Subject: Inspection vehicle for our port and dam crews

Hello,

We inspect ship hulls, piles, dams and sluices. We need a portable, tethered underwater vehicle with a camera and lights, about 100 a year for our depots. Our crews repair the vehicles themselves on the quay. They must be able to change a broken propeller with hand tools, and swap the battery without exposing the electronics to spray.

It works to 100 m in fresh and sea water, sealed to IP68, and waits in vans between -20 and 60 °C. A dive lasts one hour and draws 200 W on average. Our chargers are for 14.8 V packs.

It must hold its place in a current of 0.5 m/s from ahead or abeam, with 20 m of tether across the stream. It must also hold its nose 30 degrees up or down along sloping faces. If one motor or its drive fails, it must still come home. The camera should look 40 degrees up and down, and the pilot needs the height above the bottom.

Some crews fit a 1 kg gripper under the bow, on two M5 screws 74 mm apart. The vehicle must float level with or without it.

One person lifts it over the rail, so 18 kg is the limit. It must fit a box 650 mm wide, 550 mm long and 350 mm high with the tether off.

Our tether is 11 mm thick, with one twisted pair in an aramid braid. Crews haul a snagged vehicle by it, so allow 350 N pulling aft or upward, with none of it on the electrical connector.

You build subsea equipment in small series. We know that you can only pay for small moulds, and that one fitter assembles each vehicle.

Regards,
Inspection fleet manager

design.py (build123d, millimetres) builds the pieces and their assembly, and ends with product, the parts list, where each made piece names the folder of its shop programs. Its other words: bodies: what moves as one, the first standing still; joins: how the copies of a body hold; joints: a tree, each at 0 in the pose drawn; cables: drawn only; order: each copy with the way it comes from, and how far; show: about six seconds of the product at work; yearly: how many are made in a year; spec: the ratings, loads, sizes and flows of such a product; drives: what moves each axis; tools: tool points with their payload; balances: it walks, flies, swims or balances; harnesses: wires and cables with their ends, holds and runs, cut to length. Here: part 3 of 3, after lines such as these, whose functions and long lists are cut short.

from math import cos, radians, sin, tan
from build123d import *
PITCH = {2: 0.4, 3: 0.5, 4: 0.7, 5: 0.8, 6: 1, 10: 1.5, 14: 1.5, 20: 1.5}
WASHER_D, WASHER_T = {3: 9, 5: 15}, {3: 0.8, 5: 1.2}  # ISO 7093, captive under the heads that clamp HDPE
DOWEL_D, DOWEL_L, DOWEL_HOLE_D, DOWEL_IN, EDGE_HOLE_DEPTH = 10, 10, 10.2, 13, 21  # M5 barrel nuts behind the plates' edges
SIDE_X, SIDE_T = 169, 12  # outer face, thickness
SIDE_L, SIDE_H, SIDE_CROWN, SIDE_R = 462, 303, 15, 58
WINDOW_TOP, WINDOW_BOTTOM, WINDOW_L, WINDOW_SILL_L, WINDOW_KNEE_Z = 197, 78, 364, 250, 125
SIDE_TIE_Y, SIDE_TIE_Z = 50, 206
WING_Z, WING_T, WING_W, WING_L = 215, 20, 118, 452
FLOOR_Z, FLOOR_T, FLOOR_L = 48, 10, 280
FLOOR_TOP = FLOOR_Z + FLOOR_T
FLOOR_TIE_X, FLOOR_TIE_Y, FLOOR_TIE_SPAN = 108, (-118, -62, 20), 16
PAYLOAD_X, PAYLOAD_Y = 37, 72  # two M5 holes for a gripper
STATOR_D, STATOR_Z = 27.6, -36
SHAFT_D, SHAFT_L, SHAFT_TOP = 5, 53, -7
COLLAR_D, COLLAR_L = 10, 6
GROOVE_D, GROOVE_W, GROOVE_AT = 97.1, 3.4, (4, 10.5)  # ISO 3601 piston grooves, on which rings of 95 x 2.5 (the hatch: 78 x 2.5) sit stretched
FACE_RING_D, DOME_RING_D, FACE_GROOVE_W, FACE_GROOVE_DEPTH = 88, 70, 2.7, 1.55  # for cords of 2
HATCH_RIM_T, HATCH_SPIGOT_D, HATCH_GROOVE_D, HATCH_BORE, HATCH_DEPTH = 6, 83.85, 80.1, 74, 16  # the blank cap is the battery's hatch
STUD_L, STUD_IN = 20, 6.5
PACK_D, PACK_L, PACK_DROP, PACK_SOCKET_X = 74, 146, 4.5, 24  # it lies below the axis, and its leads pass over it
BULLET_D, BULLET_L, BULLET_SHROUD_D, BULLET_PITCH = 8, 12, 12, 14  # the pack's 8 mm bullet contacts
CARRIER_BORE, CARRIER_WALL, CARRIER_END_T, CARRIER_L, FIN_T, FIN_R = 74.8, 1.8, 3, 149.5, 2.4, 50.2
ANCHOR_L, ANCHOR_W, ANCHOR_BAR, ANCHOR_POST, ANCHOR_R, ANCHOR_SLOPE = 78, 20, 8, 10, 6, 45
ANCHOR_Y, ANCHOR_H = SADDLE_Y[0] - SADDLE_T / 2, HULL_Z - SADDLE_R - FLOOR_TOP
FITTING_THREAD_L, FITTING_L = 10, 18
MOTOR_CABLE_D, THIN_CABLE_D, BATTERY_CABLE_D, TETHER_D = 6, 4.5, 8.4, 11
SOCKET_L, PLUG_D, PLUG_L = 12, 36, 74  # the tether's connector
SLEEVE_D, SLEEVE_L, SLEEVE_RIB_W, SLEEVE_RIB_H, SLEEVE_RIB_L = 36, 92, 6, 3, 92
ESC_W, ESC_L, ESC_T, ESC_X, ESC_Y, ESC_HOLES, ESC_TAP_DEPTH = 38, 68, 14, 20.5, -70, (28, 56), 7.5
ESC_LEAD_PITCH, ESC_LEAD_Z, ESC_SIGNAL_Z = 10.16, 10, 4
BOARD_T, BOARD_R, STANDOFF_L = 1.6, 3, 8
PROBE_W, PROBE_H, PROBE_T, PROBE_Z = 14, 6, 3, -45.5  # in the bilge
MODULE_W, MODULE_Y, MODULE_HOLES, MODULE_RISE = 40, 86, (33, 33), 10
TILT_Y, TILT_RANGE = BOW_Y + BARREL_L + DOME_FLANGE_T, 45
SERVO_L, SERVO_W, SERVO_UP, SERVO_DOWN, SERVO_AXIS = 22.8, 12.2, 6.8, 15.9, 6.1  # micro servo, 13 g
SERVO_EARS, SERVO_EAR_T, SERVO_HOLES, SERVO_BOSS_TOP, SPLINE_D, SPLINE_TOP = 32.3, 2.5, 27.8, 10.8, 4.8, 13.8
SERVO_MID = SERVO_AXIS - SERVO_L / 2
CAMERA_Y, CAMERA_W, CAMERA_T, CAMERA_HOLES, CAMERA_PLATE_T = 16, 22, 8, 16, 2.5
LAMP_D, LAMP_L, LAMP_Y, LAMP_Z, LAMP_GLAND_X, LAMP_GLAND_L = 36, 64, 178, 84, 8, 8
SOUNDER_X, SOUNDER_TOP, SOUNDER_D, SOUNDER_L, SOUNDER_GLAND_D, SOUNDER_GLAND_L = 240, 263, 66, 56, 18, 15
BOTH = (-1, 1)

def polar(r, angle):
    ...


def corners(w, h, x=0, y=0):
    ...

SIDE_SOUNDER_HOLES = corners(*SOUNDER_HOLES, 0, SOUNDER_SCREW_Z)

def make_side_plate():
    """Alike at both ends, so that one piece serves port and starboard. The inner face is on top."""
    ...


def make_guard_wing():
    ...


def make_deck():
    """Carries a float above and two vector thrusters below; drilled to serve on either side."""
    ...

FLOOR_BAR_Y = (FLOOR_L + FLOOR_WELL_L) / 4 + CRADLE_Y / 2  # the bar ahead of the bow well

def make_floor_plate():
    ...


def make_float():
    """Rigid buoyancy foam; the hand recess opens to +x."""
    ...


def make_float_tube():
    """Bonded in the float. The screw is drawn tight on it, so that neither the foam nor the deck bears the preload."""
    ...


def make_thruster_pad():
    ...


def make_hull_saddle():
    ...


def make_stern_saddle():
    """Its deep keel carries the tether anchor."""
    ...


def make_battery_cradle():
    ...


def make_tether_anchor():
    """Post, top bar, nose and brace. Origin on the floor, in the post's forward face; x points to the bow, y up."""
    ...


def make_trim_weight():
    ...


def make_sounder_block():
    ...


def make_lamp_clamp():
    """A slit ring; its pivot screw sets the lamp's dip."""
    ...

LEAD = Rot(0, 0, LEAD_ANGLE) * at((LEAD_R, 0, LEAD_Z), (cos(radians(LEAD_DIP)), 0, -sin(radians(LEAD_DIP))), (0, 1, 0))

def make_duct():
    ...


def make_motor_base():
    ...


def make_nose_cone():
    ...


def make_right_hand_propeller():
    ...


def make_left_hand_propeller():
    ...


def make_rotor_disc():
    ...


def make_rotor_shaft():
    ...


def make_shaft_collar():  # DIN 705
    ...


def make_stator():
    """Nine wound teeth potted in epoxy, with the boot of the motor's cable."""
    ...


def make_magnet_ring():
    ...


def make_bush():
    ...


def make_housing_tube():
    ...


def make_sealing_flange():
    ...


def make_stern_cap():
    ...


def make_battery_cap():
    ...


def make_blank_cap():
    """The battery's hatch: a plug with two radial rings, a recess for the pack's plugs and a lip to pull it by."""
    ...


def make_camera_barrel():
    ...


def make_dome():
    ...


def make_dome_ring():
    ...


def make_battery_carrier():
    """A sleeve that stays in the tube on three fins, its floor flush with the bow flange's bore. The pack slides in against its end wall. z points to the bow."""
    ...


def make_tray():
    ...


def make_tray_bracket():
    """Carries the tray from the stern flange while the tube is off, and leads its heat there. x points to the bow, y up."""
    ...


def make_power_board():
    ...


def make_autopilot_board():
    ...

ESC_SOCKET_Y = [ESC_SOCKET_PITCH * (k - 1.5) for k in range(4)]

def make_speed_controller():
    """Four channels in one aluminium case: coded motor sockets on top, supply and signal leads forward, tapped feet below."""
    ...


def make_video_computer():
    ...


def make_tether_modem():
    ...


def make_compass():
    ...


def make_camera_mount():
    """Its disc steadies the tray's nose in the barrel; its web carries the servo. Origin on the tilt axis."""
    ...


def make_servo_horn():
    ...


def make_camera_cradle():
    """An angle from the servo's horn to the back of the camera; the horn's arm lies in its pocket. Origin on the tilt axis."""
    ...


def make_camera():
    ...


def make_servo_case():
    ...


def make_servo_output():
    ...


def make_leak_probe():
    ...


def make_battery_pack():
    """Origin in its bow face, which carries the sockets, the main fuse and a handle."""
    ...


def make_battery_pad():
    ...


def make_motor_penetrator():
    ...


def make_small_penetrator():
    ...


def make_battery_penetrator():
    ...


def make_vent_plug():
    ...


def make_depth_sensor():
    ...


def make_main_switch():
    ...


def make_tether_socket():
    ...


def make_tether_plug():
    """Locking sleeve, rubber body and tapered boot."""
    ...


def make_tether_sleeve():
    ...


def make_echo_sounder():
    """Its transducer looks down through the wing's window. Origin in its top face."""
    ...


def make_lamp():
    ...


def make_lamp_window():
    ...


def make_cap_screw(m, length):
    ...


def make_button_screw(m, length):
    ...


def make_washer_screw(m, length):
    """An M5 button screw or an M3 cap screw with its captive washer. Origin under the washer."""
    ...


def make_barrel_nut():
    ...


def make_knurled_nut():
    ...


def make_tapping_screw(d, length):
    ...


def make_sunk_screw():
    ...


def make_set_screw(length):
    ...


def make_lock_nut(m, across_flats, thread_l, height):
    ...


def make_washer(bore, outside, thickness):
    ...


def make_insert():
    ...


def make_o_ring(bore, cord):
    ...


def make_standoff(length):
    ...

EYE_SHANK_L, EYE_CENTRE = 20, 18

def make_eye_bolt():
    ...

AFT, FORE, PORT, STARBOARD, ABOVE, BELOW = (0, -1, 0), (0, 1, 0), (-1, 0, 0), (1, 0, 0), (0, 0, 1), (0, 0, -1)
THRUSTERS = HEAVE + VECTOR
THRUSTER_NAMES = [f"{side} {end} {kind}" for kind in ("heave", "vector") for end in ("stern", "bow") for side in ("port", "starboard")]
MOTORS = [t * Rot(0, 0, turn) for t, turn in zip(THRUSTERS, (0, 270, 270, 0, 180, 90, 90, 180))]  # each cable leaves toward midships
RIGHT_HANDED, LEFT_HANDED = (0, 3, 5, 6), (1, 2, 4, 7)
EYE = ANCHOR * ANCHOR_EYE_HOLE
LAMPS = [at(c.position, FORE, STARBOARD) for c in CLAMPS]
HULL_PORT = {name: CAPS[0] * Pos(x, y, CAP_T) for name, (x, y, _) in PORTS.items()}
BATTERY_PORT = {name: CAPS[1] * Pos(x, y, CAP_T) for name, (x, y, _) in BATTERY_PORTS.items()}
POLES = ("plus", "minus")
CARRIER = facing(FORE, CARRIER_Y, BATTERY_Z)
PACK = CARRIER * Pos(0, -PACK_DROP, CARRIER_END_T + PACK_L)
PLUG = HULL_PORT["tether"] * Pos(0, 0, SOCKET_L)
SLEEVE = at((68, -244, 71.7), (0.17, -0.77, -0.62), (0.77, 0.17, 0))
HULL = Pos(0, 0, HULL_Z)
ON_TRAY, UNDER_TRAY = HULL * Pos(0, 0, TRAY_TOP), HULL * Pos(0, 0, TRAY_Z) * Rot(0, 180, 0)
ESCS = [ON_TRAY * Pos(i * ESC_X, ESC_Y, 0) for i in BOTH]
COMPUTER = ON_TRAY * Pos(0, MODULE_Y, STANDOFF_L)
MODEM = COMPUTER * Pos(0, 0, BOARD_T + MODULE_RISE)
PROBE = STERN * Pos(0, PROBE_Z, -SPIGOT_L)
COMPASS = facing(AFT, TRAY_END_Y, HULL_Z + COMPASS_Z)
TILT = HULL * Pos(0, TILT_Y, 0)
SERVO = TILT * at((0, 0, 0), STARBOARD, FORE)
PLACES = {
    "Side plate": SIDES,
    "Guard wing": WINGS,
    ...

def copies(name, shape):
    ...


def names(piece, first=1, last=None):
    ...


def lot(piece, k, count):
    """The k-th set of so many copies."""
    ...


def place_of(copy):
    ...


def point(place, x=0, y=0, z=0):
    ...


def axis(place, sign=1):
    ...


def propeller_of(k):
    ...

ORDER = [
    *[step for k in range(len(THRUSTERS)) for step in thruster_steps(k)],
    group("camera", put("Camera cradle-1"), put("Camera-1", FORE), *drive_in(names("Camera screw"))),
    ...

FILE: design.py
# ================================================================ wiring, inside the housings
# Rails
#   VBAT            14.8 V, 83 A lasting and 123 A for seconds (100 A fuse on the pack): battery pack, switched by its protection board > power board J1
#   VPORT, VSTBD    14.8 V, each 40 A lasting and 60 A for seconds (60 A fuses F1, F3, and a shunt each): power board J2, J3 > the speed controllers
#   VLAMP           14.8 V, 1.6 A, 2 A on an empty pack (3 A fuse F4): power board J4 > autopilot J1, J4 > lamps
#   VAUX            14.8 V, 0.6 A, 0.75 A on an empty pack (2 A fuse F2): power board J4 > autopilot J1 > converter U2
#   +5V             1.6 A: converter U2 > computer with modem and camera, tilt servo, and through a resettable fuse the echo sounder
#   +3V3            0.1 A: regulator U3 on the autopilot > controller, attitude sensor, compass, depth sensor
# Drives and sensors
#   thrusters 1, 5, 4, 8      port speed controller (autopilot J2), port and starboard trunks
#   thrusters 2, 6, 3, 7      starboard speed controller (autopilot J3), port and starboard trunks
#     Each controller has two opposite corners, so that either alone can dive, steer and come home. All eight thrusters may run at their rated 10 A.
#     The autopilot holds each shunt's reading to 60 A: the vector thrusters at 20 A give 150 N of surge for seconds, with the heave thrusters at 10 A.
#   compass                   autopilot J9, its own lead
#   tilt servo                autopilot J8, its own lead;  camera: computer's USB, camera lead
#   lamps                     autopilot J4, port trunk and lamp link;  echo sounder: autopilot J6, starboard trunk
#   depth sensor              autopilot J5, its own lead;  leak probe: autopilot J10, its own lead
#   main switch               enable input of the battery's protection board: off cuts every drive
#   tether                    one twisted pair to the modem; the thrusters stop when the link is lost
def end(on, by, place, x=0, y=0, z=0, out=None, **more):
    return {"on": on, "by": by, "at": point(place, x, y, z), "out": list(out or axis(place)), **more}


def socket(board, ref, **more):
    return {"board": f"{board} board-1", "ref": ref, **more}


def terminal_block(ref, amps, mm2):
    """Ferrules in one of the power board's blocks, whose screws are driven from above."""
    return socket("Power", ref, out=list(AFT), amps=amps, mm2=mm2)


def gland(copy):
    return {"by": copy, "at": point(place_of(copy), z=(FITTING_L - FITTING_THREAD_L) / 2), "along": list(AFT)}


def jacket_end(port):
    """Just inside its gland a cable's jacket ends, and the limp cores go on."""
    return {"by": "strip", "at": point(port, z=-FITTING_THREAD_L - 4), "along": list(FORE)}


def taped(k, i, rise):
    """A strip of tape on a speed controller's port (i = -1) or starboard fins."""
    return {"by": "tape", "on": f"Speed controller-{k + 1}", "at": point(ESCS[k], i * ESC_HOLES[0] / 2, 0, ESC_T + rise), "along": list(FORE)}


def on_tray(face, x, y=ESC_Y):
    return {"by": "tape", "on": "Tray-1", "at": [x, y, point(face, z=1.6)[2]], "along": list(FORE)}


def in_hull(*points):
    return [point(HULL, *p) for p in points]


def loose_cores(first, second, size, cores, pins=None):
    """pins: those of the first end, where it has more pins than cores."""
    return [[net, f"{first}.{pins[n - 1] if pins else n}", f"{second}.{n}", f"{size} {colour}", amps] for n, (net, colour, amps) in enumerate(cores, 1)]


def lead(name, after, first, second, way, wires, cover=None, **holds):
    """A harness of one run, pin to like pin; each wire is (net, size and colour, amps)."""
    via = ["a", *[list(item) if isinstance(item, tuple) else item for item in way], "b"]
    return {"name": name, "after": after, "ends": {"a": first, "b": second}, "holds": holds, "runs": [{"via": via, "cover": cover} if cover else via],
            "wires": [[net, f"a.{pin}", f"b.{pin}", kind, amps] for pin, (net, kind, amps) in enumerate(wires, 1)]}


def cable(kind, d, first, second, cores):
    return {"kind": kind, "d": d, "from": first, "to": second, "cores": [[net, str(pin), str(pin), colour, amps] for pin, (net, colour, amps) in enumerate(cores, 1)]}

def trunk(k):
    """One side's four thruster cables, with the lamps' cable to port and the sounder's to starboard."""
    i = BOTH[k]
    stern_heave, bow_heave, stern_vector, bow_vector = motors = range(k + 1, len(THRUSTERS) + 1, 2)
    ends, holds, wires, cables = {}, {}, [], []
    for n in motors:
        esc, channel, *_ = MOTOR_CORES[n]
        ends[f"phases {n}"] = end(f"Speed controller-{esc + 1}", "pluggable 5.08 3", ESCS[esc], 0, ESC_SOCKET_Y[channel], ESC_T, row=list(STARBOARD), amps=MOTOR_PLUG_AMPS,
                                  fitted_in_place=True, keyed="coding pins")
        ends[f"motor {n}"] = end(f"Stator-{n}", "lead", MOTORS[n - 1] * LEAD)
        holds[f"gland {n}"] = gland(f"Motor penetrator-{n}")
        ends[f"strip {n}"] = jacket_end(HULL_PORT[f"motor {n}"])
        cores = [(f"M{n}{phase}", colour, THRUSTER_AMPS) for phase, colour in zip("UVW", ("blue", "green", "white"))]
        cables.append(cable("3x1.5 PTFE black PUR cable", MOTOR_CABLE_D, f"strip {n}", f"motor {n}", cores))
        wires += loose_cores(f"phases {n}", f"strip {n}", "1.5 mm2 PTFE", cores)
    holds["fan"] = {"tie": "Tether anchor-1", "at": [(ANCHOR_W / 2 + 8) * i, ANCHOR_Y - ANCHOR_L + ANCHOR_BAR / 2, 140], "along": list(BELOW)}
    holds["fork"] = {"at": [130 * i, 0, 130], "along": list(ABOVE)}
    for name, y, rise in zip(("stern tie", "middle tie", "bow tie"), FLOOR_TIE_Y, (8, 8, 5)):
        holds[name] = {"tie": "Floor plate-1", "at": [i * FLOOR_TIE_X, y, FLOOR_TOP + rise], "along": list(FORE)}
    for name, j in zip(("stern window", "bow window"), BOTH):
        holds[name] = {"tie": f"Side plate-{k + 1}", "at": [i * (SIDE_X - SIDE_T / 2), j * SIDE_TIE_Y, WINDOW_TOP - 4], "along": list(FORE)}
    runs = [*[[f"strip {n}", MOTOR_CORES[n][2], *in_hull(*MOTOR_CORES[n][3:]), f"phases {n}"] for n in motors],
            *[[f"strip {n}", 18, f"gland {n}", MOTOR_DROPS[n], "fan"] for n in motors],
            {"via": ["fan", 185, [36 * i, -208, 98], [88 * i, -168, 72], "stern tie", 56, "middle tie"], "cover": "ties"},
            ["middle tie", 150, [96 * i, -28, 92], f"motor {stern_vector}"],
            ["middle tie", 110, [122 * i, -14, 88], "fork"],
            ["fork", 97, "stern window", 76, f"motor {stern_heave}"],
            ["fork", 97, "bow window", 76, f"motor {bow_heave}"],
            ["middle tie", 85, "bow tie", 130, f"motor {bow_vector}"]]
    holds["gland"], ends["strip"] = gland(f"Small penetrator-{k + 1}"), jacket_end(PLACES["Small penetrator"][k])
    if i < 0:
        ends.update(board=socket("Autopilot", "J4", fitted_in_place=True), lamp=end("Lamp-1", "lead", LAMPS[0], -LAMP_GLAND_X, 0, LAMP_LEAD_Z, AFT))
        holds.update(tape=on_tray(UNDER_TRAY, 11))
        runs += [["board", 38, "tape", 95, *in_hull((6, -105, -20), (2, -116, -10), (10, -124, 4)), "strip"], ["strip", 18, "gland", 155, "fan"], ["bow tie", 130, "lamp"]]
        cables.append(cable("3x0.34 black PUR cable", THIN_CABLE_D, "strip", "lamp", LAMP_CORES))
        wires += loose_cores("board", "strip", "0.34 mm2", LAMP_CORES)
    else:
        ends.update(board=socket("Autopilot", "J6", fitted_in_place=True), sounder=end("Echo sounder-1", "lead", PLACES["Echo sounder"][0], z=SOUNDER_GLAND_L))
        holds.update(tape=on_tray(UNDER_TRAY, -12), window={"tie": "Side plate-2", "at": [SIDE_X - SIDE_T / 2, 0, WINDOW_TOP - 3], "along": list(FORE)})
        runs += [["board", 38, "tape", 115, *in_hull((-4, -104, -19), (0, -110, -8), (6, -116, 12), (22, -126, 18)), "strip"], ["strip", 18, "gland", 160, [34, -208, 228], "fan"],
                 ["fork", 95, [148, -16, 176], "window", 195, [170, 22, 191], [186, 34, 220], [194, 14, 278], [218, 4, 297], "sounder"]]
        cables.append(cable("4x0.14 black PUR cable", THIN_CABLE_D, "strip", "sounder", SOUNDER_CORES))
        wires += loose_cores("board", "strip", "0.14 mm2", SOUNDER_CORES, SOUNDER_PINS)
    return {"name": ("Port trunk", "Starboard trunk")[k], "after": STERN_FAST, "ends": ends, "holds": holds, "runs": runs, "wires": wires, "cables": cables}


def on_carrier(angle, along, rise):
    """Tape round the battery carrier, at an angle from its top toward starboard."""
    x, y = polar(CARRIER_BORE / 2 + CARRIER_WALL + rise, 90 + angle)
    return {"by": "tape", "on": "Battery carrier-1", "at": point(CARRIER, x, y - PACK_DROP, along), "along": list(FORE)}


def battery_leads():
    """Two jacketed cables, in a short loop beside the tether anchor. They are sealed in the stern cap first, while the glands round them are still empty.
    In the battery housing their cores pass over the pack to its contacts at the hatch, and cross once on the way, so that their fields cancel at the compass."""
    ends, holds, runs, wires, cables = {"block": {**terminal_block("J1", 125, 35), "after": STERN_IN}}, {}, [], [], []
    for k, (pole, net, colour) in enumerate(zip(POLES, ("VBAT", "GND"), ("red", "black"))):
        i, pack, lower, upper = -BOTH[k], f"{pole} pack", f"{pole} battery strip", f"{pole} hull strip"
        ends[pack] = end("Battery pack-1", "bullet", PACK, i * BULLET_PITCH / 2, amps=BULLET_AMPS, mm2=BATTERY_MM2, keyed="a shrouded pin and a shrouded socket", fitted_in_place=True, after="Battery pack-1")
        ends.update({lower: jacket_end(BATTERY_PORT[pole]), upper: {**jacket_end(HULL_PORT[pole]), "after": STERN_IN}})
        holds.update({f"{pole} bow tape": on_carrier(-5 * i, 135, 3.3), f"{pole} middle tape": on_carrier(-5 * i, 95, 3.3), f"{pole} stern tape": on_carrier(22 * i, 30, 3.3),
                      f"{pole} battery gland": gland(f"Battery penetrator-{k + 3}"), f"{pole} hull gland": {**gland(f"Battery penetrator-{k + 1}"), "after": STERN_IN},
                      f"{pole} tape": {**taped(1 - k, -i, 3.3), "after": STERN_IN}})
        runs += [[pack, 90, [-7 * i, 102, 119], [-6 * i, 106, 136], [-4 * i, 90, 150], f"{pole} bow tape", 40, f"{pole} middle tape", (73, 70)[k], [0, -4, (163, 156)[k]], f"{pole} stern tape", 61, lower],
                 [lower, 18, f"{pole} battery gland", 205, [28 * i, -176, 142], [32 * i, -208, 182], [18 * i, -198, 220], f"{pole} hull gland", 18, upper], [upper, 75, f"{pole} tape", 58, "block"]]
        size = f"{BATTERY_MM2} mm2 PTFE {colour}"
        wires += [[net, f"{pack}.1", f"{lower}.1", size, BATTERY_AMPS], [net, f"{upper}.1", f"block.{k + 1}", size, BATTERY_AMPS]]
        cables.append(cable(f"1x{BATTERY_MM2} PTFE black PUR cable", BATTERY_CABLE_D, lower, upper, [(net, colour, BATTERY_AMPS)]))
    return {"name": "Battery leads", "after": BATTERY_CAP_ON, "ends": ends, "holds": holds, "runs": runs, "wires": wires, "cables": cables}


LAMP_LEAD_Z, LAMP_CORES = -LAMP_L / 2 - LAMP_GLAND_L, [("VLAMP", "red", 1.6), ("GND", "black", 1.6), ("LAMP", "yellow", 0)]
SOUNDER_CORES = [("+5V_SONAR", "red", 0.1), ("TX3", "white", 0), ("RX3", "green", 0), ("GND", "black", 0.1)]
SOUNDER_PINS = (1, 2, 3, 6)  # six-pin JST GH serial port of the Pixhawk standard DS-009, without handshake; the plug fits no other socket
PAIR = [("LINE_A", "blue", 0.1), ("LINE_B", "white", 0.1)]
THRUSTER_AMPS, BATTERY_AMPS, BATTERY_MM2 = 10, 83, 20  # at rated torque
MOTOR_PLUG_AMPS, BULLET_AMPS = 23, 120  # high-current pluggable terminals, screwed to the ferruled cores once these have passed the gland
# By motor: its controller and channel, its cores' length and their way from the gland; and its cable's length from the gland to the anchor
MOTOR_CORES = {5: (0, 0, 80, (-31, -124, -10), (-28, -116, 8), (-22, -104, 23)), 6: (1, 0, 80, (31, -124, -10), (28, -116, 8), (22, -104, 23)),
               1: (0, 1, 80, (-35, -118, 9), (-33, -100, 18), (-25, -83, 24)), 2: (1, 1, 80, (35, -118, 9), (33, -100, 18), (25, -83, 24)),
               4: (0, 2, 150, (4, -122, -29), (-17, -116, -20), (-20, -112, 10), (-17, -98, 28), (-20, -68, 27)), 3: (1, 2, 150, (-4, -128, -27), (16, -120, -20), (20, -112, 10), (17, -98, 28), (20, -68, 27)),
               8: (0, 3, 125, (-4, -118, 12), (-10, -95, 30), (-19, -52, 29)), 7: (1, 3, 160, (10, -122, -34), (25, -112, -18), (27, -108, 8), (27, -96, 30), (22, -54, 31))}
MOTOR_DROPS = {1: 135, 2: 135, 3: 105, 4: 105, 5: 120, 6: 120, 7: 100, 8: 145}
I2C_WIRES = [("+3V3", "AWG28 red", 0), ("SCL", "AWG28 green", 0), ("SDA", "AWG28 white", 0), ("GND", "AWG28 black", 0)]
MODEM_ON, TRAY_DONE, CAP_ON, BATTERY_CAP_ON, STERN_IN, STERN_FAST = "Tether modem-1", "Mount screw-2", "Cap screw-6", "Cap screw-12", "Saddle screw-1", "Saddle screw-2"
TETHER_BIGHT = [(100, -470, 7), (20, -555, 7), (-150, -555, 7), (-240, -475, 7), (-185, -405, 9), (-128, -400, 31), (-62, -400, 40), (85, -400, 28), (153, -400, 39), (209, -400, 81), (243, -400, 152),
                (248, -400, 238), (210, -400, 309), (131, -400, 340), (65, -400, 328), (19, -400, 297), (-72, -410, 199), (-165, -430, 94), (-202, -440, 28)]
LANYARD_SPLICE = [46, -262, 80], [0.3, -0.5, -0.8]  # where the strop from the eye meets the cord from the sleeve, and its way


def smooth(points, start):
    """Each point with the way from the one before it to the one after."""
    ways = [Vector(start), *[(Vector(b) - Vector(a)).normalized() for a, b in zip(points, points[2:] + points[-1:])]]
    return [["frame", list(p), [round(v, 3) for v in way]] for p, way in zip(points, ways)]


HARNESSES = [
    *[lead(f"{name} controller supply", TRAY_DONE, end(f"Speed controller-{k + 1}", "lead", ESCS[k], 0, ESC_L / 2, ESC_LEAD_Z, FORE, row=list(PORT), pitch=ESC_LEAD_PITCH), terminal_block(f"J{k + 2}", 76, 16),
           [32], [(net, "AWG8 silicone red", 4 * THRUSTER_AMPS), ("GND", "AWG8 silicone black", 4 * THRUSTER_AMPS)]) for k, (name, net) in enumerate((("Port", "VPORT"), ("Starboard", "VSTBD")))],
    *[lead(f"{name} controller signals", TRAY_DONE, end(f"Speed controller-{k + 1}", "lead", ESCS[k], 0, ESC_L / 2, ESC_SIGNAL_Z, FORE), socket("Autopilot", f"J{k + 2}"),
           [50, (34 * BOTH[k], -22, 231), (41 * BOTH[k], -19, 224)], [*[(f"PWM{4 * k + n}", "AWG28 white", 0) for n in (1, 2, 3, 4)], ("GND", "AWG28 black", 0)]) for k, name in enumerate(("Port", "Starboard"))],
    lead("Board link", TRAY_DONE, socket("Power", "J4"), socket("Autopilot", "J1"), [95, (26, 40, 256), (40, 29, 247), (43, 16, 228), (41, 3, 215)],
         [("VAUX", "AWG22 silicone red", 0.75), ("GND", "AWG22 silicone black", 1.4), ("ISENSE_PORT", "AWG26 silicone yellow", 0), ("ISENSE_STBD", "AWG26 silicone blue", 0),
          ("VLAMP", "AWG22 silicone orange", 2), ("GND", "AWG22 silicone black", 1.4)]),
    lead("Compass lead", TRAY_DONE, end("Compass-1", "lead", COMPASS, 0, 2, BOARD_T), socket("Autopilot", "J9", keyed="numbered sleeves"), [130, (-6, 86, 260), (-9, 61, 250), (-9, 57, 226), (-12, 47, 205)], I2C_WIRES, "twisted"),
    lead("Leak probe lead", CAP_ON, end("Leak probe-1", "lead", PROBE, PROBE_W / 2 - 2, 1, -PROBE_T, FORE), socket("Autopilot", "J10"), [55, "tape", 90, (5, -36, 210), (6, 0, 204)],
         [("LEAK", "AWG28 blue", 0), ("GND", "AWG28 black", 0)], "twisted", tape=on_tray(UNDER_TRAY, 5)),
    lead("Computer link", MODEM_ON, socket("Autopilot", "J7"), end("Video computer-1", "JST PH 4", COMPUTER, 0, -MODULE_W / 2, BOARD_T + 2.4, AFT, row=list(STARBOARD)), [75, (0, 30, 202), (0, 52, 214), (0, 58, 232)],
         [("+5V", "AWG24 silicone red", 1.2), ("TX1", "AWG26 silicone white", 0), ("RX1", "AWG26 silicone green", 0), ("GND", "AWG24 silicone black", 1.2)]),
    lead("Servo lead", TRAY_DONE, end("Servo case-1", "lead", SERVO, SERVO_MID - 5, -3, -SERVO_DOWN, PORT), socket("Autopilot", "J8"),
         [65, (-23, 130, 240), (-22, 120, 242), "tape", 90, (-20, 62, 231), (-6, 58, 226), (6, 44, 206)],
         [("SERVO", "AWG26 orange", 0), ("+5V", "AWG26 red", 0.25), ("GND", "AWG26 brown", 0.25)], "twisted", tape=on_tray(ON_TRAY, -23.5, MODULE_Y)),
    lead("Camera lead", TRAY_DONE, end("Video computer-1", "JST GH 4", COMPUTER, -6, MODULE_W / 2, BOARD_T + 2.2, FORE, row=list(STARBOARD)), end("Camera-1", "lead", TILT, -CAMERA_W / 2, CAMERA_Y + CAMERA_T / 2, 0, PORT),
         [80, (-14, 120, 247), (-23, 148, 246), (-20, 166, 241)], [("VUSB", "AWG28 silicone red", 0.2), ("D-", "AWG28 silicone white", 0), ("D+", "AWG28 silicone green", 0), ("GND", "AWG28 silicone black", 0.2)], "twisted"),
    lead("Depth sensor lead", CAP_ON, end("Depth sensor-1", "lead", HULL_PORT["depth"], z=-FITTING_THREAD_L, out=FORE), socket("Autopilot", "J5", keyed="numbered sleeves"),
         [105, (0, -116, 246), (-2, -111, 223), "tape", 38], I2C_WIRES, "twisted", tape=on_tray(UNDER_TRAY, -2)),
    lead("Modem pair", CAP_ON, end("Tether socket-1", "lead", HULL_PORT["tether"], z=-FITTING_THREAD_L, out=FORE), end("Tether modem-1", "JST PH 2", MODEM, 8, -MODULE_W / 2, BOARD_T + 2.5, AFT, row=list(STARBOARD)),
         [80, "tape", 165, (-40, -5, 246), (-39, 20, 247), (-18, 34, 254), (6, 50, 254)], [(net, f"AWG26 {colour}", amps) for net, colour, amps in PAIR], "twisted", tape=taped(0, -1, 1)),
    lead("Switch lead", BATTERY_CAP_ON, end("Main switch-1", "lead", BATTERY_PORT["switch"], z=-FITTING_THREAD_L, out=FORE), end("Battery pack-1", "JST PH 2", PACK, PACK_SOCKET_X, row=list(STARBOARD), after="Battery pack-1"),
         [92, (-26, -90, 125), "stern", 107, "bow", 110, (-16, 102, 138)], [("ENABLE", "AWG24 silicone white", 0), ("ENABLE_RETURN", "AWG24 silicone black", 0)], "twisted", stern=on_carrier(-37, 30, 1.5), bow=on_carrier(-14, 135, 1.5)),
    trunk(0), trunk(1), battery_leads(),
    {"name": "Lamp link", "after": STERN_FAST,  # the starboard lamp's second gland is blanked
     "ends": {name: end(f"Lamp-{k + 1}", "lead", LAMPS[k], -BOTH[k] * LAMP_GLAND_X, 0, LAMP_LEAD_Z, AFT) for k, name in enumerate(("port", "starboard"))},
     "holds": {name: {"tie": "Floor plate-1", "at": [i * PAYLOAD_X, FLOOR_BAR_Y, FLOOR_TOP + 2.3], "along": list(STARBOARD)} for name, i in zip(("port tie", "starboard tie"), BOTH)},
     "runs": [["port", 100, [-90, 116, 76], "port tie", 74, "starboard tie", 100, [90, 116, 76], "starboard"]], "cables": [cable("3x0.34 black PUR cable", THIN_CABLE_D, "port", "starboard", LAMP_CORES)]},
    # The tether is a twisted pair in an aramid braid that breaks at 1500 N; the braid is potted in the sleeve and in the plug
    {"name": "Tether lead",
     "ends": {"plug": end("Tether socket-1", "push-pull 4", PLUG, z=PLUG_L, drawn="Tether plug-1"), "sleeve": end("Tether sleeve-1", "mould", SLEEVE, out=(-0.35, 0.35, 0.87))},
     "runs": [["plug", 270, [-8, -290, 222], [24, -278, 145], "sleeve"]], "cables": [cable("2x0.5 twisted pair aramid-reinforced black PUR cable", TETHER_D, "plug", "sleeve", PAIR)]},
    {"name": "Tether",
     "ends": {"sleeve": end("Tether sleeve-1", "mould", SLEEVE, z=SLEEVE_L, out=(0.19, -0.95, -0.25)), "reel": {"by": "open", "at": list(TETHER_BIGHT[0]), "out": list(FORE)}},
     "runs": [["sleeve", 158, "reel"]], "cables": [cable("2x0.5 twisted pair aramid-reinforced yellow PUR cable", TETHER_D, "sleeve", "reel", PAIR)]},
]


if __name__ == "__main__":
    assembly = Compound(children=[
        *copies("Side plate", make_side_plate()),  # Side plate
        *copies("Guard wing", make_guard_wing()),  # Guard wing
        *copies("Deck", make_deck()),  # Deck
        *copies("Floor plate", make_floor_plate()),  # Floor plate
        *copies("Float", make_float()),  # Float
        *copies("Stern saddle", make_stern_saddle()),  # Stern saddle
        *copies("Hull saddle", make_hull_saddle()),  # Hull saddle
        *copies("Battery cradle", make_battery_cradle()),  # Battery cradle
        *copies("Trim weight", make_trim_weight()),  # Trim weight
        *copies("Thruster pad", make_thruster_pad()),  # Thruster pad
        *copies("Barrel nut", make_barrel_nut()),  # Barrel nut
        *copies("Frame screw", make_washer_screw(5, 30)),  # Frame screw
        *copies("Floor screw", make_washer_screw(5, 25)),  # Floor screw
        *copies("Wing screw", make_washer_screw(5, 25)),  # Wing screw
        *copies("Deck screw", make_washer_screw(5, 20)),  # Deck screw
        *copies("Saddle screw", make_cap_screw(4, 16)),  # Saddle screw
        *copies("Weight screw", make_button_screw(5, 20)),  # Weight screw
        *copies("Float tube", make_float_tube()),  # Float tube
        *copies("Float washer", make_washer(5.3, 10, 1)),  # Float washer
        *copies("Float screw", make_cap_screw(5, 70)),  # Float screw
        *copies("Deck washer", make_washer(5.3, WASHER_D[5], WASHER_T[5])),  # Deck washer
        *copies("Float nut", make_lock_nut(5, 8, 4.7, 6.2)),  # Float nut
        *copies("Tether anchor", make_tether_anchor()),  # Tether anchor
        *copies("Anchor screw", make_cap_screw(5, 20)),  # Anchor screw
        *copies("Eye bolt", make_eye_bolt()),  # Eye bolt
        *copies("Eye washer", make_washer(6.4, 12, 1.6)),  # Eye washer
        *copies("Eye nut", make_lock_nut(6, 10, 5.2, 7)),  # Eye nut
        *copies("Duct", make_duct()),  # Duct
        *copies("Foot insert", make_insert()),  # Foot insert
        *copies("Motor base", make_motor_base()),  # Motor base
        *copies("Nose cone", make_nose_cone()),  # Nose cone
        *copies("Stator", make_stator()),  # Stator
        *copies("Bush", make_bush()),  # Bush
        *copies("Magnet ring", make_magnet_ring()),  # Magnet ring
        *copies("Rotor disc", make_rotor_disc()),  # Rotor disc
        *copies("Rotor shaft", make_rotor_shaft()),  # Rotor shaft
        *copies("Shaft collar", make_shaft_collar()),  # Shaft collar
        *copies("Collar screw", make_set_screw(3)),  # Collar screw
        *copies("Right hand propeller", make_right_hand_propeller()),  # Right hand propeller
        *copies("Left hand propeller", make_left_hand_propeller()),  # Left hand propeller
        *copies("Hub screw", make_cap_screw(3, 8)),  # Hub screw
        *copies("Arm screw", make_sunk_screw()),  # Arm screw
        *copies("Nose screw", make_tapping_screw(2.9, 9.5)),  # Nose screw
        *copies("Heave foot screw", make_washer_screw(3, 12)),  # Heave foot screw
        *copies("Vector foot screw", make_washer_screw(3, 16)),  # Vector foot screw
        *copies("Housing tube", make_housing_tube()),  # Housing tube
        *copies("Sealing flange", make_sealing_flange()),  # Sealing flange
        *copies("Stern cap", make_stern_cap()),  # Stern cap
        *copies("Battery cap", make_battery_cap()),  # Battery cap
        *copies("Blank cap", make_blank_cap()),  # Blank cap
        *copies("Camera barrel", make_camera_barrel()),  # Camera barrel
        *copies("Dome", make_dome()),  # Dome
        *copies("Dome ring", make_dome_ring()),  # Dome ring
        *copies("Radial O-ring", make_o_ring(GROOVE_D, 2.5)),  # Radial O-ring
        *copies("Hatch O-ring", make_o_ring(HATCH_GROOVE_D, 2.5)),  # Hatch O-ring
        *copies("Cap O-ring", make_o_ring(FACE_RING_D, 2)),  # Cap O-ring
        *copies("Dome O-ring", make_o_ring(DOME_RING_D, 2)),  # Dome O-ring
        *copies("Cap screw", make_cap_screw(3, 16)),  # Cap screw
        *copies("Hatch stud", make_set_screw(STUD_L)),  # Hatch stud
        *copies("Hatch nut", make_knurled_nut()),  # Hatch nut
        *copies("Dome screw", make_cap_screw(3, 16)),  # Dome screw
        *copies("Motor penetrator", make_motor_penetrator()),  # Motor penetrator
        *copies("Small penetrator", make_small_penetrator()),  # Small penetrator
        *copies("Battery penetrator", make_battery_penetrator()),  # Battery penetrator
        *copies("Vent plug", make_vent_plug()),  # Vent plug
        *copies("Battery vent", make_vent_plug()),  # Battery vent
        *copies("Depth sensor", make_depth_sensor()),  # Depth sensor
        *copies("Main switch", make_main_switch()),  # Main switch
        *copies("Port O-ring", make_o_ring(11, 1.5)),  # Port O-ring
        *copies("Power port O-ring", make_o_ring(15, 1.5)),  # Power port O-ring
        *copies("Socket O-ring", make_o_ring(21, 1.5)),  # Socket O-ring
        *copies("Tether socket", make_tether_socket()),  # Tether socket
        *copies("Tether plug", make_tether_plug()),  # Tether plug
        *copies("Tether sleeve", make_tether_sleeve()),  # Tether sleeve
        *copies("Battery carrier", make_battery_carrier()),  # Battery carrier
        *copies("Carrier screw", make_button_screw(3, 8)),  # Carrier screw
        *copies("Battery pack", make_battery_pack()),  # Battery pack
        *copies("Battery pad", make_battery_pad()),  # Battery pad
        *copies("Tray", make_tray()),  # Tray
        *copies("Tray bracket", make_tray_bracket()),  # Tray bracket
        *copies("Bracket screw", make_button_screw(3, 8)),  # Bracket screw
        *copies("Tray screw", make_cap_screw(3, 12)),  # Tray screw
        *copies("Speed controller", make_speed_controller()),  # Speed controller
        *copies("Controller screw", make_button_screw(3, 8)),  # Controller screw
        *copies("Tray nut", make_lock_nut(3, 5.5, 2.4, 4)),  # Tray nut
        *copies("Board standoff", make_standoff(STANDOFF_L)),  # Board standoff
        *copies("Modem standoff", make_standoff(MODULE_RISE)),  # Modem standoff
        *copies("Autopilot board", make_autopilot_board()),  # Autopilot board
        *copies("Power board", make_power_board()),  # Power board
        *copies("Video computer", make_video_computer()),  # Video computer
        *copies("Tether modem", make_tether_modem()),  # Tether modem
        *copies("Board screw", make_cap_screw(3, 6)),  # Board screw
        *copies("Leak probe", make_leak_probe()),  # Leak probe
        *copies("Camera mount", make_camera_mount()),  # Camera mount
        *copies("Mount screw", make_tapping_screw(2.9, 9.5)),  # Mount screw
        *copies("Compass", make_compass()),  # Compass
        *copies("Compass screw", make_tapping_screw(2.2, 6.5)),  # Compass screw
        *copies("Servo case", make_servo_case()),  # Servo case
        *copies("Servo output", make_servo_output()),  # Servo output
        *copies("Servo screw", make_tapping_screw(2.2, 9.5)),  # Servo screw
        *copies("Camera cradle", make_camera_cradle()),  # Camera cradle
        *copies("Camera", make_camera()),  # Camera
        *copies("Camera screw", make_cap_screw(2, 6)),  # Camera screw
        *copies("Servo horn", make_servo_horn()),  # Servo horn
        *copies("Horn screw", make_cap_screw(2, 8)),  # Horn screw
        *copies("Lamp clamp", make_lamp_clamp()),  # Lamp clamp
        *copies("Lamp", make_lamp()),  # Lamp
        *copies("Lamp window", make_lamp_window()),  # Lamp window
        *copies("Pinch screw", make_cap_screw(4, 16)),  # Pinch screw
        *copies("Lamp screw", make_washer_screw(5, 20)),  # Lamp screw
        *copies("Sounder block", make_sounder_block()),  # Sounder block
        *copies("Echo sounder", make_echo_sounder()),  # Echo sounder
        *copies("Sounder screw", make_cap_screw(4, 50)),  # Sounder screw
    ])


# ================================================================ product
def made(material, finish, *pieces):
    return {name: {"folder": name.lower().replace(" ", "_"), "material": material, "finish": finish} for name in pieces}


def standard(size, *pieces):
    return {name: {"bought": size, "material": "stainless steel 316", "finish": "stainless steel"} for name in pieces}


def locked(size, *pieces):
    """Screws with a nylon patch: it holds when the plastic under the head has crept, and unlike a liquid lock it doesn't craze polycarbonate."""
    return standard(f"{size}, nylon patch lock", *pieces)


def unit(name, material, finish, grams, *threads):
    return {"bought": name, "material": material, "finish": finish, "grams": grams, **({"threads": list(threads)} if threads else {})}


def thread(male, m, start, end, pitch=None):
    return {"male": male, "d": m, "pitch": pitch or PITCH[m], "from": list(start), "to": list(end)}


def washer_screw(m, length, grams):
    kind = "button screw ISO 7380" if m == 5 else "socket cap screw ISO 4762"
    return unit(f"{kind} M{m} x {length} with captive wide washer, stainless A4, black, nylon patch lock", "stainless steel 316", "blackened steel", grams, thread(True, m, (0, 0, 0), (0, 0, WASHER_T[m] - length)))


def stem(m):
    return thread(True, m, (0, 0, 0), (0, 0, -FITTING_THREAD_L))


def stud_standoff(length, grams):
    return unit(f"brass board pillar M3 x {length} with stud", "brass", "brass", grams, thread(True, 3, (0, 0, -0.75), (0, 0, -6)), thread(False, 3, (0, 0, length), (0, 0, length - 6)))


ALUMINIUM, ANODISED, BLACK = "aluminium 6061-T6", "#1d1d20 anodised", "black plastic"
SERVO_UNIT, LAMP_UNIT = "hobby servo micro 13 g, metal gears, 0.18 N m", "subsea LED lamp 12 to 28 V 12 W, 1200 lm, dimmable, 300 m"
MOTOR_UNIT = "frameless brushless outrunner motor 2818, 9 teeth and 12 magnets, potted for use under water, sensorless, 16 V 390 W"
ROTOR_JOINTS = [f"{name} propeller" for name in THRUSTER_NAMES]


def spin(turns):
    return {joint: 360 * n * (-1 if k in RIGHT_HANDED else 1) for k, (joint, n) in enumerate(zip(ROTOR_JOINTS, turns))}


product = {
    "name": "Underwater inspection ROV with eight thrusters",
    "yearly": 100,
    "pieces": {
        **made("HDPE", BLACK, "Side plate", "Guard wing", "Deck", "Floor plate", "Thruster pad", "Sounder block"),
        **made("foam", "#f5b21a paint", "Float"),  # rigid closed-cell PVC buoyancy foam of 150 kg/m3, which crushes at 3 MPa, three times the rated depth
        **made(ALUMINIUM, ANODISED, "Tether anchor", "Stern saddle", "Hull saddle", "Battery cradle", "Lamp clamp", "Rotor disc", "Housing tube", "Sealing flange", "Stern cap", "Battery cap", "Blank cap", "Camera barrel", "Dome ring"),
        **made("stainless steel 316", "stainless steel", "Trim weight", "Rotor shaft", "Float tube"),
        **made("PC", BLACK, "Duct", "Motor base", "Nose cone"),
        **made("PC", "#b3202c plastic", "Right hand propeller", "Left hand propeller"),
        **made("aluminium 5052-H32", "aluminium", "Tray"),
        **made(ALUMINIUM, "aluminium", "Tray bracket"),
        **made("PA12", BLACK, "Camera mount", "Camera cradle"),
        **made("PETG", BLACK, "Battery carrier"),
        **made("foam", "black foam", "Battery pad"),
        **made("FR4", "green plastic", "Autopilot board", "Power board"),
        "Stator": unit(MOTOR_UNIT, "epoxy", BLACK, 68),
        "Magnet ring": unit(MOTOR_UNIT, "epoxy", "dark grey paint", 56),
        "Bush": unit("flanged plain bush 5 x 7 x 5, flange 11, plastic, for use under water", "acetal (POM)", "dark grey plastic", 0.22),
        "Shaft collar": unit("shaft collar DIN 705 A5, 5 x 10 x 6, stainless A4", "stainless steel 316", "stainless steel", 2.7, thread(False, 3, (COLLAR_D / 2, 0, -COLLAR_L / 2), (SHAFT_D / 2, 0, -COLLAR_L / 2))),
        "Dome": unit("optical dome window 73 mm with flange, 100 m", "acrylic", "clear", 40),
        "Motor penetrator": unit("cable penetrator M10 x 1.5, gland for 6 mm cable", ALUMINIUM, ANODISED, 9, stem(10)),
        "Small penetrator": unit("cable penetrator M10 x 1.5, gland for 4.5 mm cable", ALUMINIUM, ANODISED, 9, stem(10)),
        "Battery penetrator": unit("cable penetrator M14 x 1.5, long gland for 8.5 mm cable", ALUMINIUM, ANODISED, 15, stem(14)),
        "Vent plug": unit("vent and vacuum test plug M10 x 1.5", ALUMINIUM, "#c62828 anodised", 7, stem(10)),
        "Battery vent": unit("pressure relief vent M10 x 1.5", ALUMINIUM, ANODISED, 7, stem(10)),
        "Depth sensor": unit("pressure sensor 30 bar, I2C, 3.3 V, bulkhead M10 x 1.5", ALUMINIUM, ANODISED, 8, stem(10)),
        "Main switch": unit("sealed rotary switch 24 V 1 A, bulkhead M10 x 1.5", ALUMINIUM, ANODISED, 10, stem(10)),
        "Tether socket": unit("wet-mate bulkhead connector, 4 pins, M20 x 1.5", ALUMINIUM, ANODISED, 48, stem(20), thread(True, 24, (0, 0, SOCKET_L), (0, 0, SOCKET_L + 16), 1.5)),
        "Tether plug": unit("wet-mate cable plug, 4 pins, with locking sleeve and boot", "acetal (POM)", BLACK, 70, thread(False, 24, (0, 0, 0), (0, 0, 17), 1.5)),
        "Tether sleeve": unit("moulded tether splice and strain relief, aramid braid potted in, 350 N", "TPU", BLACK, 105),
        "Battery pack": unit("lithium-ion battery 4S 14.8 V 18 Ah, with protection board (BMS) 100 A, thermistor, enable input, 100 A blade fuse, 8 mm bullet contacts and handle", "PVC", "blue plastic", 1150),
        "Speed controller": unit("four-channel reversible brushless speed controller 4 x 30 A, 7 to 26 V", ALUMINIUM, "#24488c anodised", 75,
                                 *[thread(False, 3, (x, y, 0), (x, y, ESC_TAP_DEPTH)) for x, y in corners(*ESC_HOLES)]),
        "Video computer": unit("single-board computer 40 x 40, 5 V 3 W, USB, Ethernet, UART", "FR4", "blue plastic", 16),
        "Tether modem": unit("power-line Ethernet modem board 40 x 40, 5 V 2 W, stacking", "FR4", "blue plastic", 14),
        "Compass": unit("three-axis magnetometer board 22 x 10, I2C, 3.3 V, with lead", "FR4", "blue plastic", 1),
        "Leak probe": unit("leak probe, self-adhesive", "FR4", "white plastic", 1),
        "Camera": unit("low-light USB camera 1080p, wide angle, 5 V 1 W", "ABS", BLACK, 12, *[thread(False, 2, (0, i * CAMERA_HOLES / 2, 0), (0, i * CAMERA_HOLES / 2, 5)) for i in BOTH]),
        "Servo case": unit(SERVO_UNIT, "pa6, glass-filled", BLACK, 12.7),
        "Servo output": unit(SERVO_UNIT, "brass", "brass", 0.7, thread(False, 2, (0, 0, SPLINE_TOP), (0, 0, SPLINE_TOP - 4.2))),
        "Servo horn": unit("single-arm horn for a 21-tooth 4.8 spline", "pa6, glass-filled", BLACK, 0.3),
        "Lamp": unit(LAMP_UNIT, ALUMINIUM, ANODISED, 105),
        "Lamp window": unit(LAMP_UNIT, "glass", "clear", 5),
        "Echo sounder": unit("single-beam echo sounder 115 kHz, 5 V 0.5 W, UART, 300 m", ALUMINIUM, ANODISED, 240,
                             *[thread(False, 4, (-SOUNDER_D / 2 - 1, y, z - SOUNDER_TOP), (7 - SOUNDER_D / 2, y, z - SOUNDER_TOP)) for y, z in SIDE_SOUNDER_HOLES]),
        "Eye bolt": unit("eye bolt M6 x 20, 75 kg, stainless A4, black", "stainless steel 316", "blackened steel", 46, thread(True, 6, (0, 0, 0), (0, 0, -EYE_SHANK_L))),
        "Barrel nut": unit("cross dowel barrel nut M5, 10 x 10, slotted, stainless A4, black", "stainless steel 316", "blackened steel", 4.7, thread(False, 5, (-DOWEL_D / 2, 0, 0), (DOWEL_D / 2, 0, 0))),
        "Board standoff": stud_standoff(STANDOFF_L, 1.8),
        "Modem standoff": stud_standoff(MODULE_RISE, 2.2),
        "Deck washer": unit("wide washer DIN 9021 M5, 15 x 1.2, stainless A4", "stainless steel 316", "stainless steel", 1.5),
        "Foot insert": {"bought": "INSERT M3x4"},
        **{name: {"bought": f"ORING {size}", "material": "rubber NBR"} for name, size in
           {"Radial O-ring": "95x2.5", "Hatch O-ring": "78x2.5", "Cap O-ring": "88x2", "Dome O-ring": "70x2", "Port O-ring": "11x1.5", "Power port O-ring": "15x1.5", "Socket O-ring": "21x1.5"}.items()},
        # Wet screws go into aluminium with jointing compound, which keeps the sea out of their threads
        "Frame screw": washer_screw(5, 30, 6.7),
        "Wing screw": washer_screw(5, 25, 6),
        "Floor screw": washer_screw(5, 25, 6),
        "Deck screw": washer_screw(5, 20, 5.3),
        "Lamp screw": washer_screw(5, 20, 5.3),
        "Vector foot screw": washer_screw(3, 16, 1.7),
        "Heave foot screw": washer_screw(3, 12, 1.5),
        **locked("ISO7380 M5x20 A4", "Weight screw"),
        **standard("ISO4762 M5x70 A4", "Float screw"),
        **locked("ISO4762 M5x20 A4", "Anchor screw"),
        **locked("ISO4762 M4x50 A4", "Sounder screw"),
        **locked("ISO4762 M4x16 A4", "Saddle screw", "Pinch screw"),
        **locked("ISO4762 M3x16 A4", "Cap screw", "Dome screw"),
        **locked("ISO4762 M3x12 A4", "Tray screw"),
        **locked("ISO4762 M3x8 A4", "Hub screw"),
        **locked("ISO7380 M3x8 A4", "Bracket screw", "Controller screw", "Carrier screw"),
        **locked("ISO4762 M3x6 A4", "Board screw"),

        **locked("ISO4762 M2x8 A4", "Horn screw"),
        **locked("ISO4762 M2x6 A4", "Camera screw"),
        **locked("ISO4026 M3x20 A4", "Hatch stud"),
        **standard("DIN466 M3", "Hatch nut"),
        **locked("ISO4026 M3x3 A4", "Collar screw"),
        **standard("TAPPING 2.9x9.5 A4", "Nose screw", "Mount screw"),
        "Arm screw": unit("countersunk tapping screw ISO 7050 ST2.9 x 9.5, cross recess, A4", "stainless steel 316", "stainless steel", 0.45, thread(True, 2.9, (0, 0, -1.5), (0, 0, -9.5), -1.1)),
        **standard("TAPPING 2.2x9.5 A4", "Servo screw"),
        **standard("TAPPING 2.2x6.5 A4", "Compass screw"),
        **standard("ISO10511 M3", "Tray nut"),
        **standard("ISO7040 M5", "Float nut"),
        **standard("ISO7040 M6", "Eye nut"),
        **standard("ISO7089 M5 A4", "Float washer"),
        **standard("ISO7089 M6 A4", "Eye washer"),
    },
    "bodies": {
        "frame": names("Side plate"),
        **{f"{name} rotor": [f"{piece}-{k + 1}" for piece in ("Rotor disc", "Rotor shaft", "Magnet ring", "Shaft collar", "Collar screw")] + [propeller_of(k), *lot("Hub screw", k, 2)] for k, name in enumerate(THRUSTER_NAMES)},
        "camera": ["Servo output-1", "Servo horn-1", "Horn screw-1", "Camera cradle-1", "Camera-1", *names("Camera screw")],
    },
    "joins": [
        *[join for k in range(len(THRUSTERS)) for join in (
            [f"Stator-{k + 1}", f"Motor base-{k + 1}", "glue"], [f"Magnet ring-{k + 1}", f"Rotor disc-{k + 1}", "glue"], [f"Rotor shaft-{k + 1}", f"Rotor disc-{k + 1}", "press"],
            *[[bush, f"Motor base-{k + 1}", "press"] for bush in lot("Bush", k, 2)], *[[insert, f"Duct-{k + 1}", "press"] for insert in lot("Foot insert", k, 4)])],  # the inserts are knurled and set hot
        *[[f"Lamp-{n}", f"Lamp clamp-{n}", "clamp"] for n in (1, 2)],
        *[[tube, f"Float-{k + 1}", "glue"] for k in range(2) for tube in lot("Float tube", k, 2)],
        ["Battery pad-1", "Blank cap-1", "glue"], ["Leak probe-1", "Sealing flange-1", "glue"],
    ],
    "joints": [
        *[{"name": joint, "type": "hinge", "on": "frame", "moves": f"{name} rotor", "at": point(place, z=STATOR_Z), "axis": axis(place)} for joint, name, place in zip(ROTOR_JOINTS, THRUSTER_NAMES, THRUSTERS)],
        {"name": "camera tilt", "type": "hinge", "on": "frame", "moves": "camera", "at": point(SERVO, z=SERVO_BOSS_TOP), "axis": STARBOARD, "range": [-TILT_RANGE, TILT_RANGE]},
    ],
    "drives": [
        *[{"joint": joint, "by": [f"Stator-{k + 1}", f"Magnet ring-{k + 1}"], "rated": 0.3, "peak": 0.5, "speed": 21000, "brake": False} for k, joint in enumerate(ROTOR_JOINTS)],
        {"joint": "camera tilt", "by": ["Servo case-1", "Servo output-1"], "rated": 0.06, "peak": 0.18, "speed": 400, "brake": False},
    ],
    "tools": [{"on": "Floor plate-1", "at": [0, PAYLOAD_Y, FLOOR_Z], "payload_kg": 1}],  # carried in place of the four trim weights
    "balances": True,
    "harnesses": HARNESSES,
    "cables": [{"d": 6, "finish": "black rubber", "through": [["frame", point(EYE, x=-14, z=EYE_CENTRE), [0.3, -0.3, -1]], ["frame", *LANYARD_SPLICE]]},
               {"d": 5, "finish": "#e6d23c plastic", "through": [["frame", *LANYARD_SPLICE], ["frame", point(SLEEVE, z=SLEEVE_L), [0.4, -1, -0.3]]]},
               {"d": TETHER_D, "finish": "#e6d23c plastic", "through": smooth(TETHER_BIGHT, AFT)}],
    "order": ORDER,
    "show": [
        {"light": True, "seconds": 0.5},
        {"move": spin((4, 4, 4, 4, 0, 0, 0, 0)), "seconds": 1.5, "steady": True},
        {"move": {**spin((5, 5, 5, 5, 4, 4, -4, -4)), "camera tilt": -TILT_RANGE}, "seconds": 1.5, "steady": True},
        {"move": {**spin((6, 6, 6, 6, 7, 1, -7, -1)), "camera tilt": TILT_RANGE}, "seconds": 1.5, "steady": True},
        {"move": {**spin((2, 2, 2, 2, 7, 1, -7, -1)), "camera tilt": 0}, "seconds": 1.5, "steady": True},
    ],
    "spec": {"grams": 16000, "size": [2 * (SIDE_X + WING_W), None, SIDE_H], "depth_m": 100, "ip": 68, "volts": 14.8, "watts": 200, "run_hours": 1, "use": "underwater, sea water, outdoor",  # watts: the mean of a dive
             "loads": [{"on": "Eye bolt-1", "newtons": 350, "way": way} for way in (AFT, ABOVE)]},
}
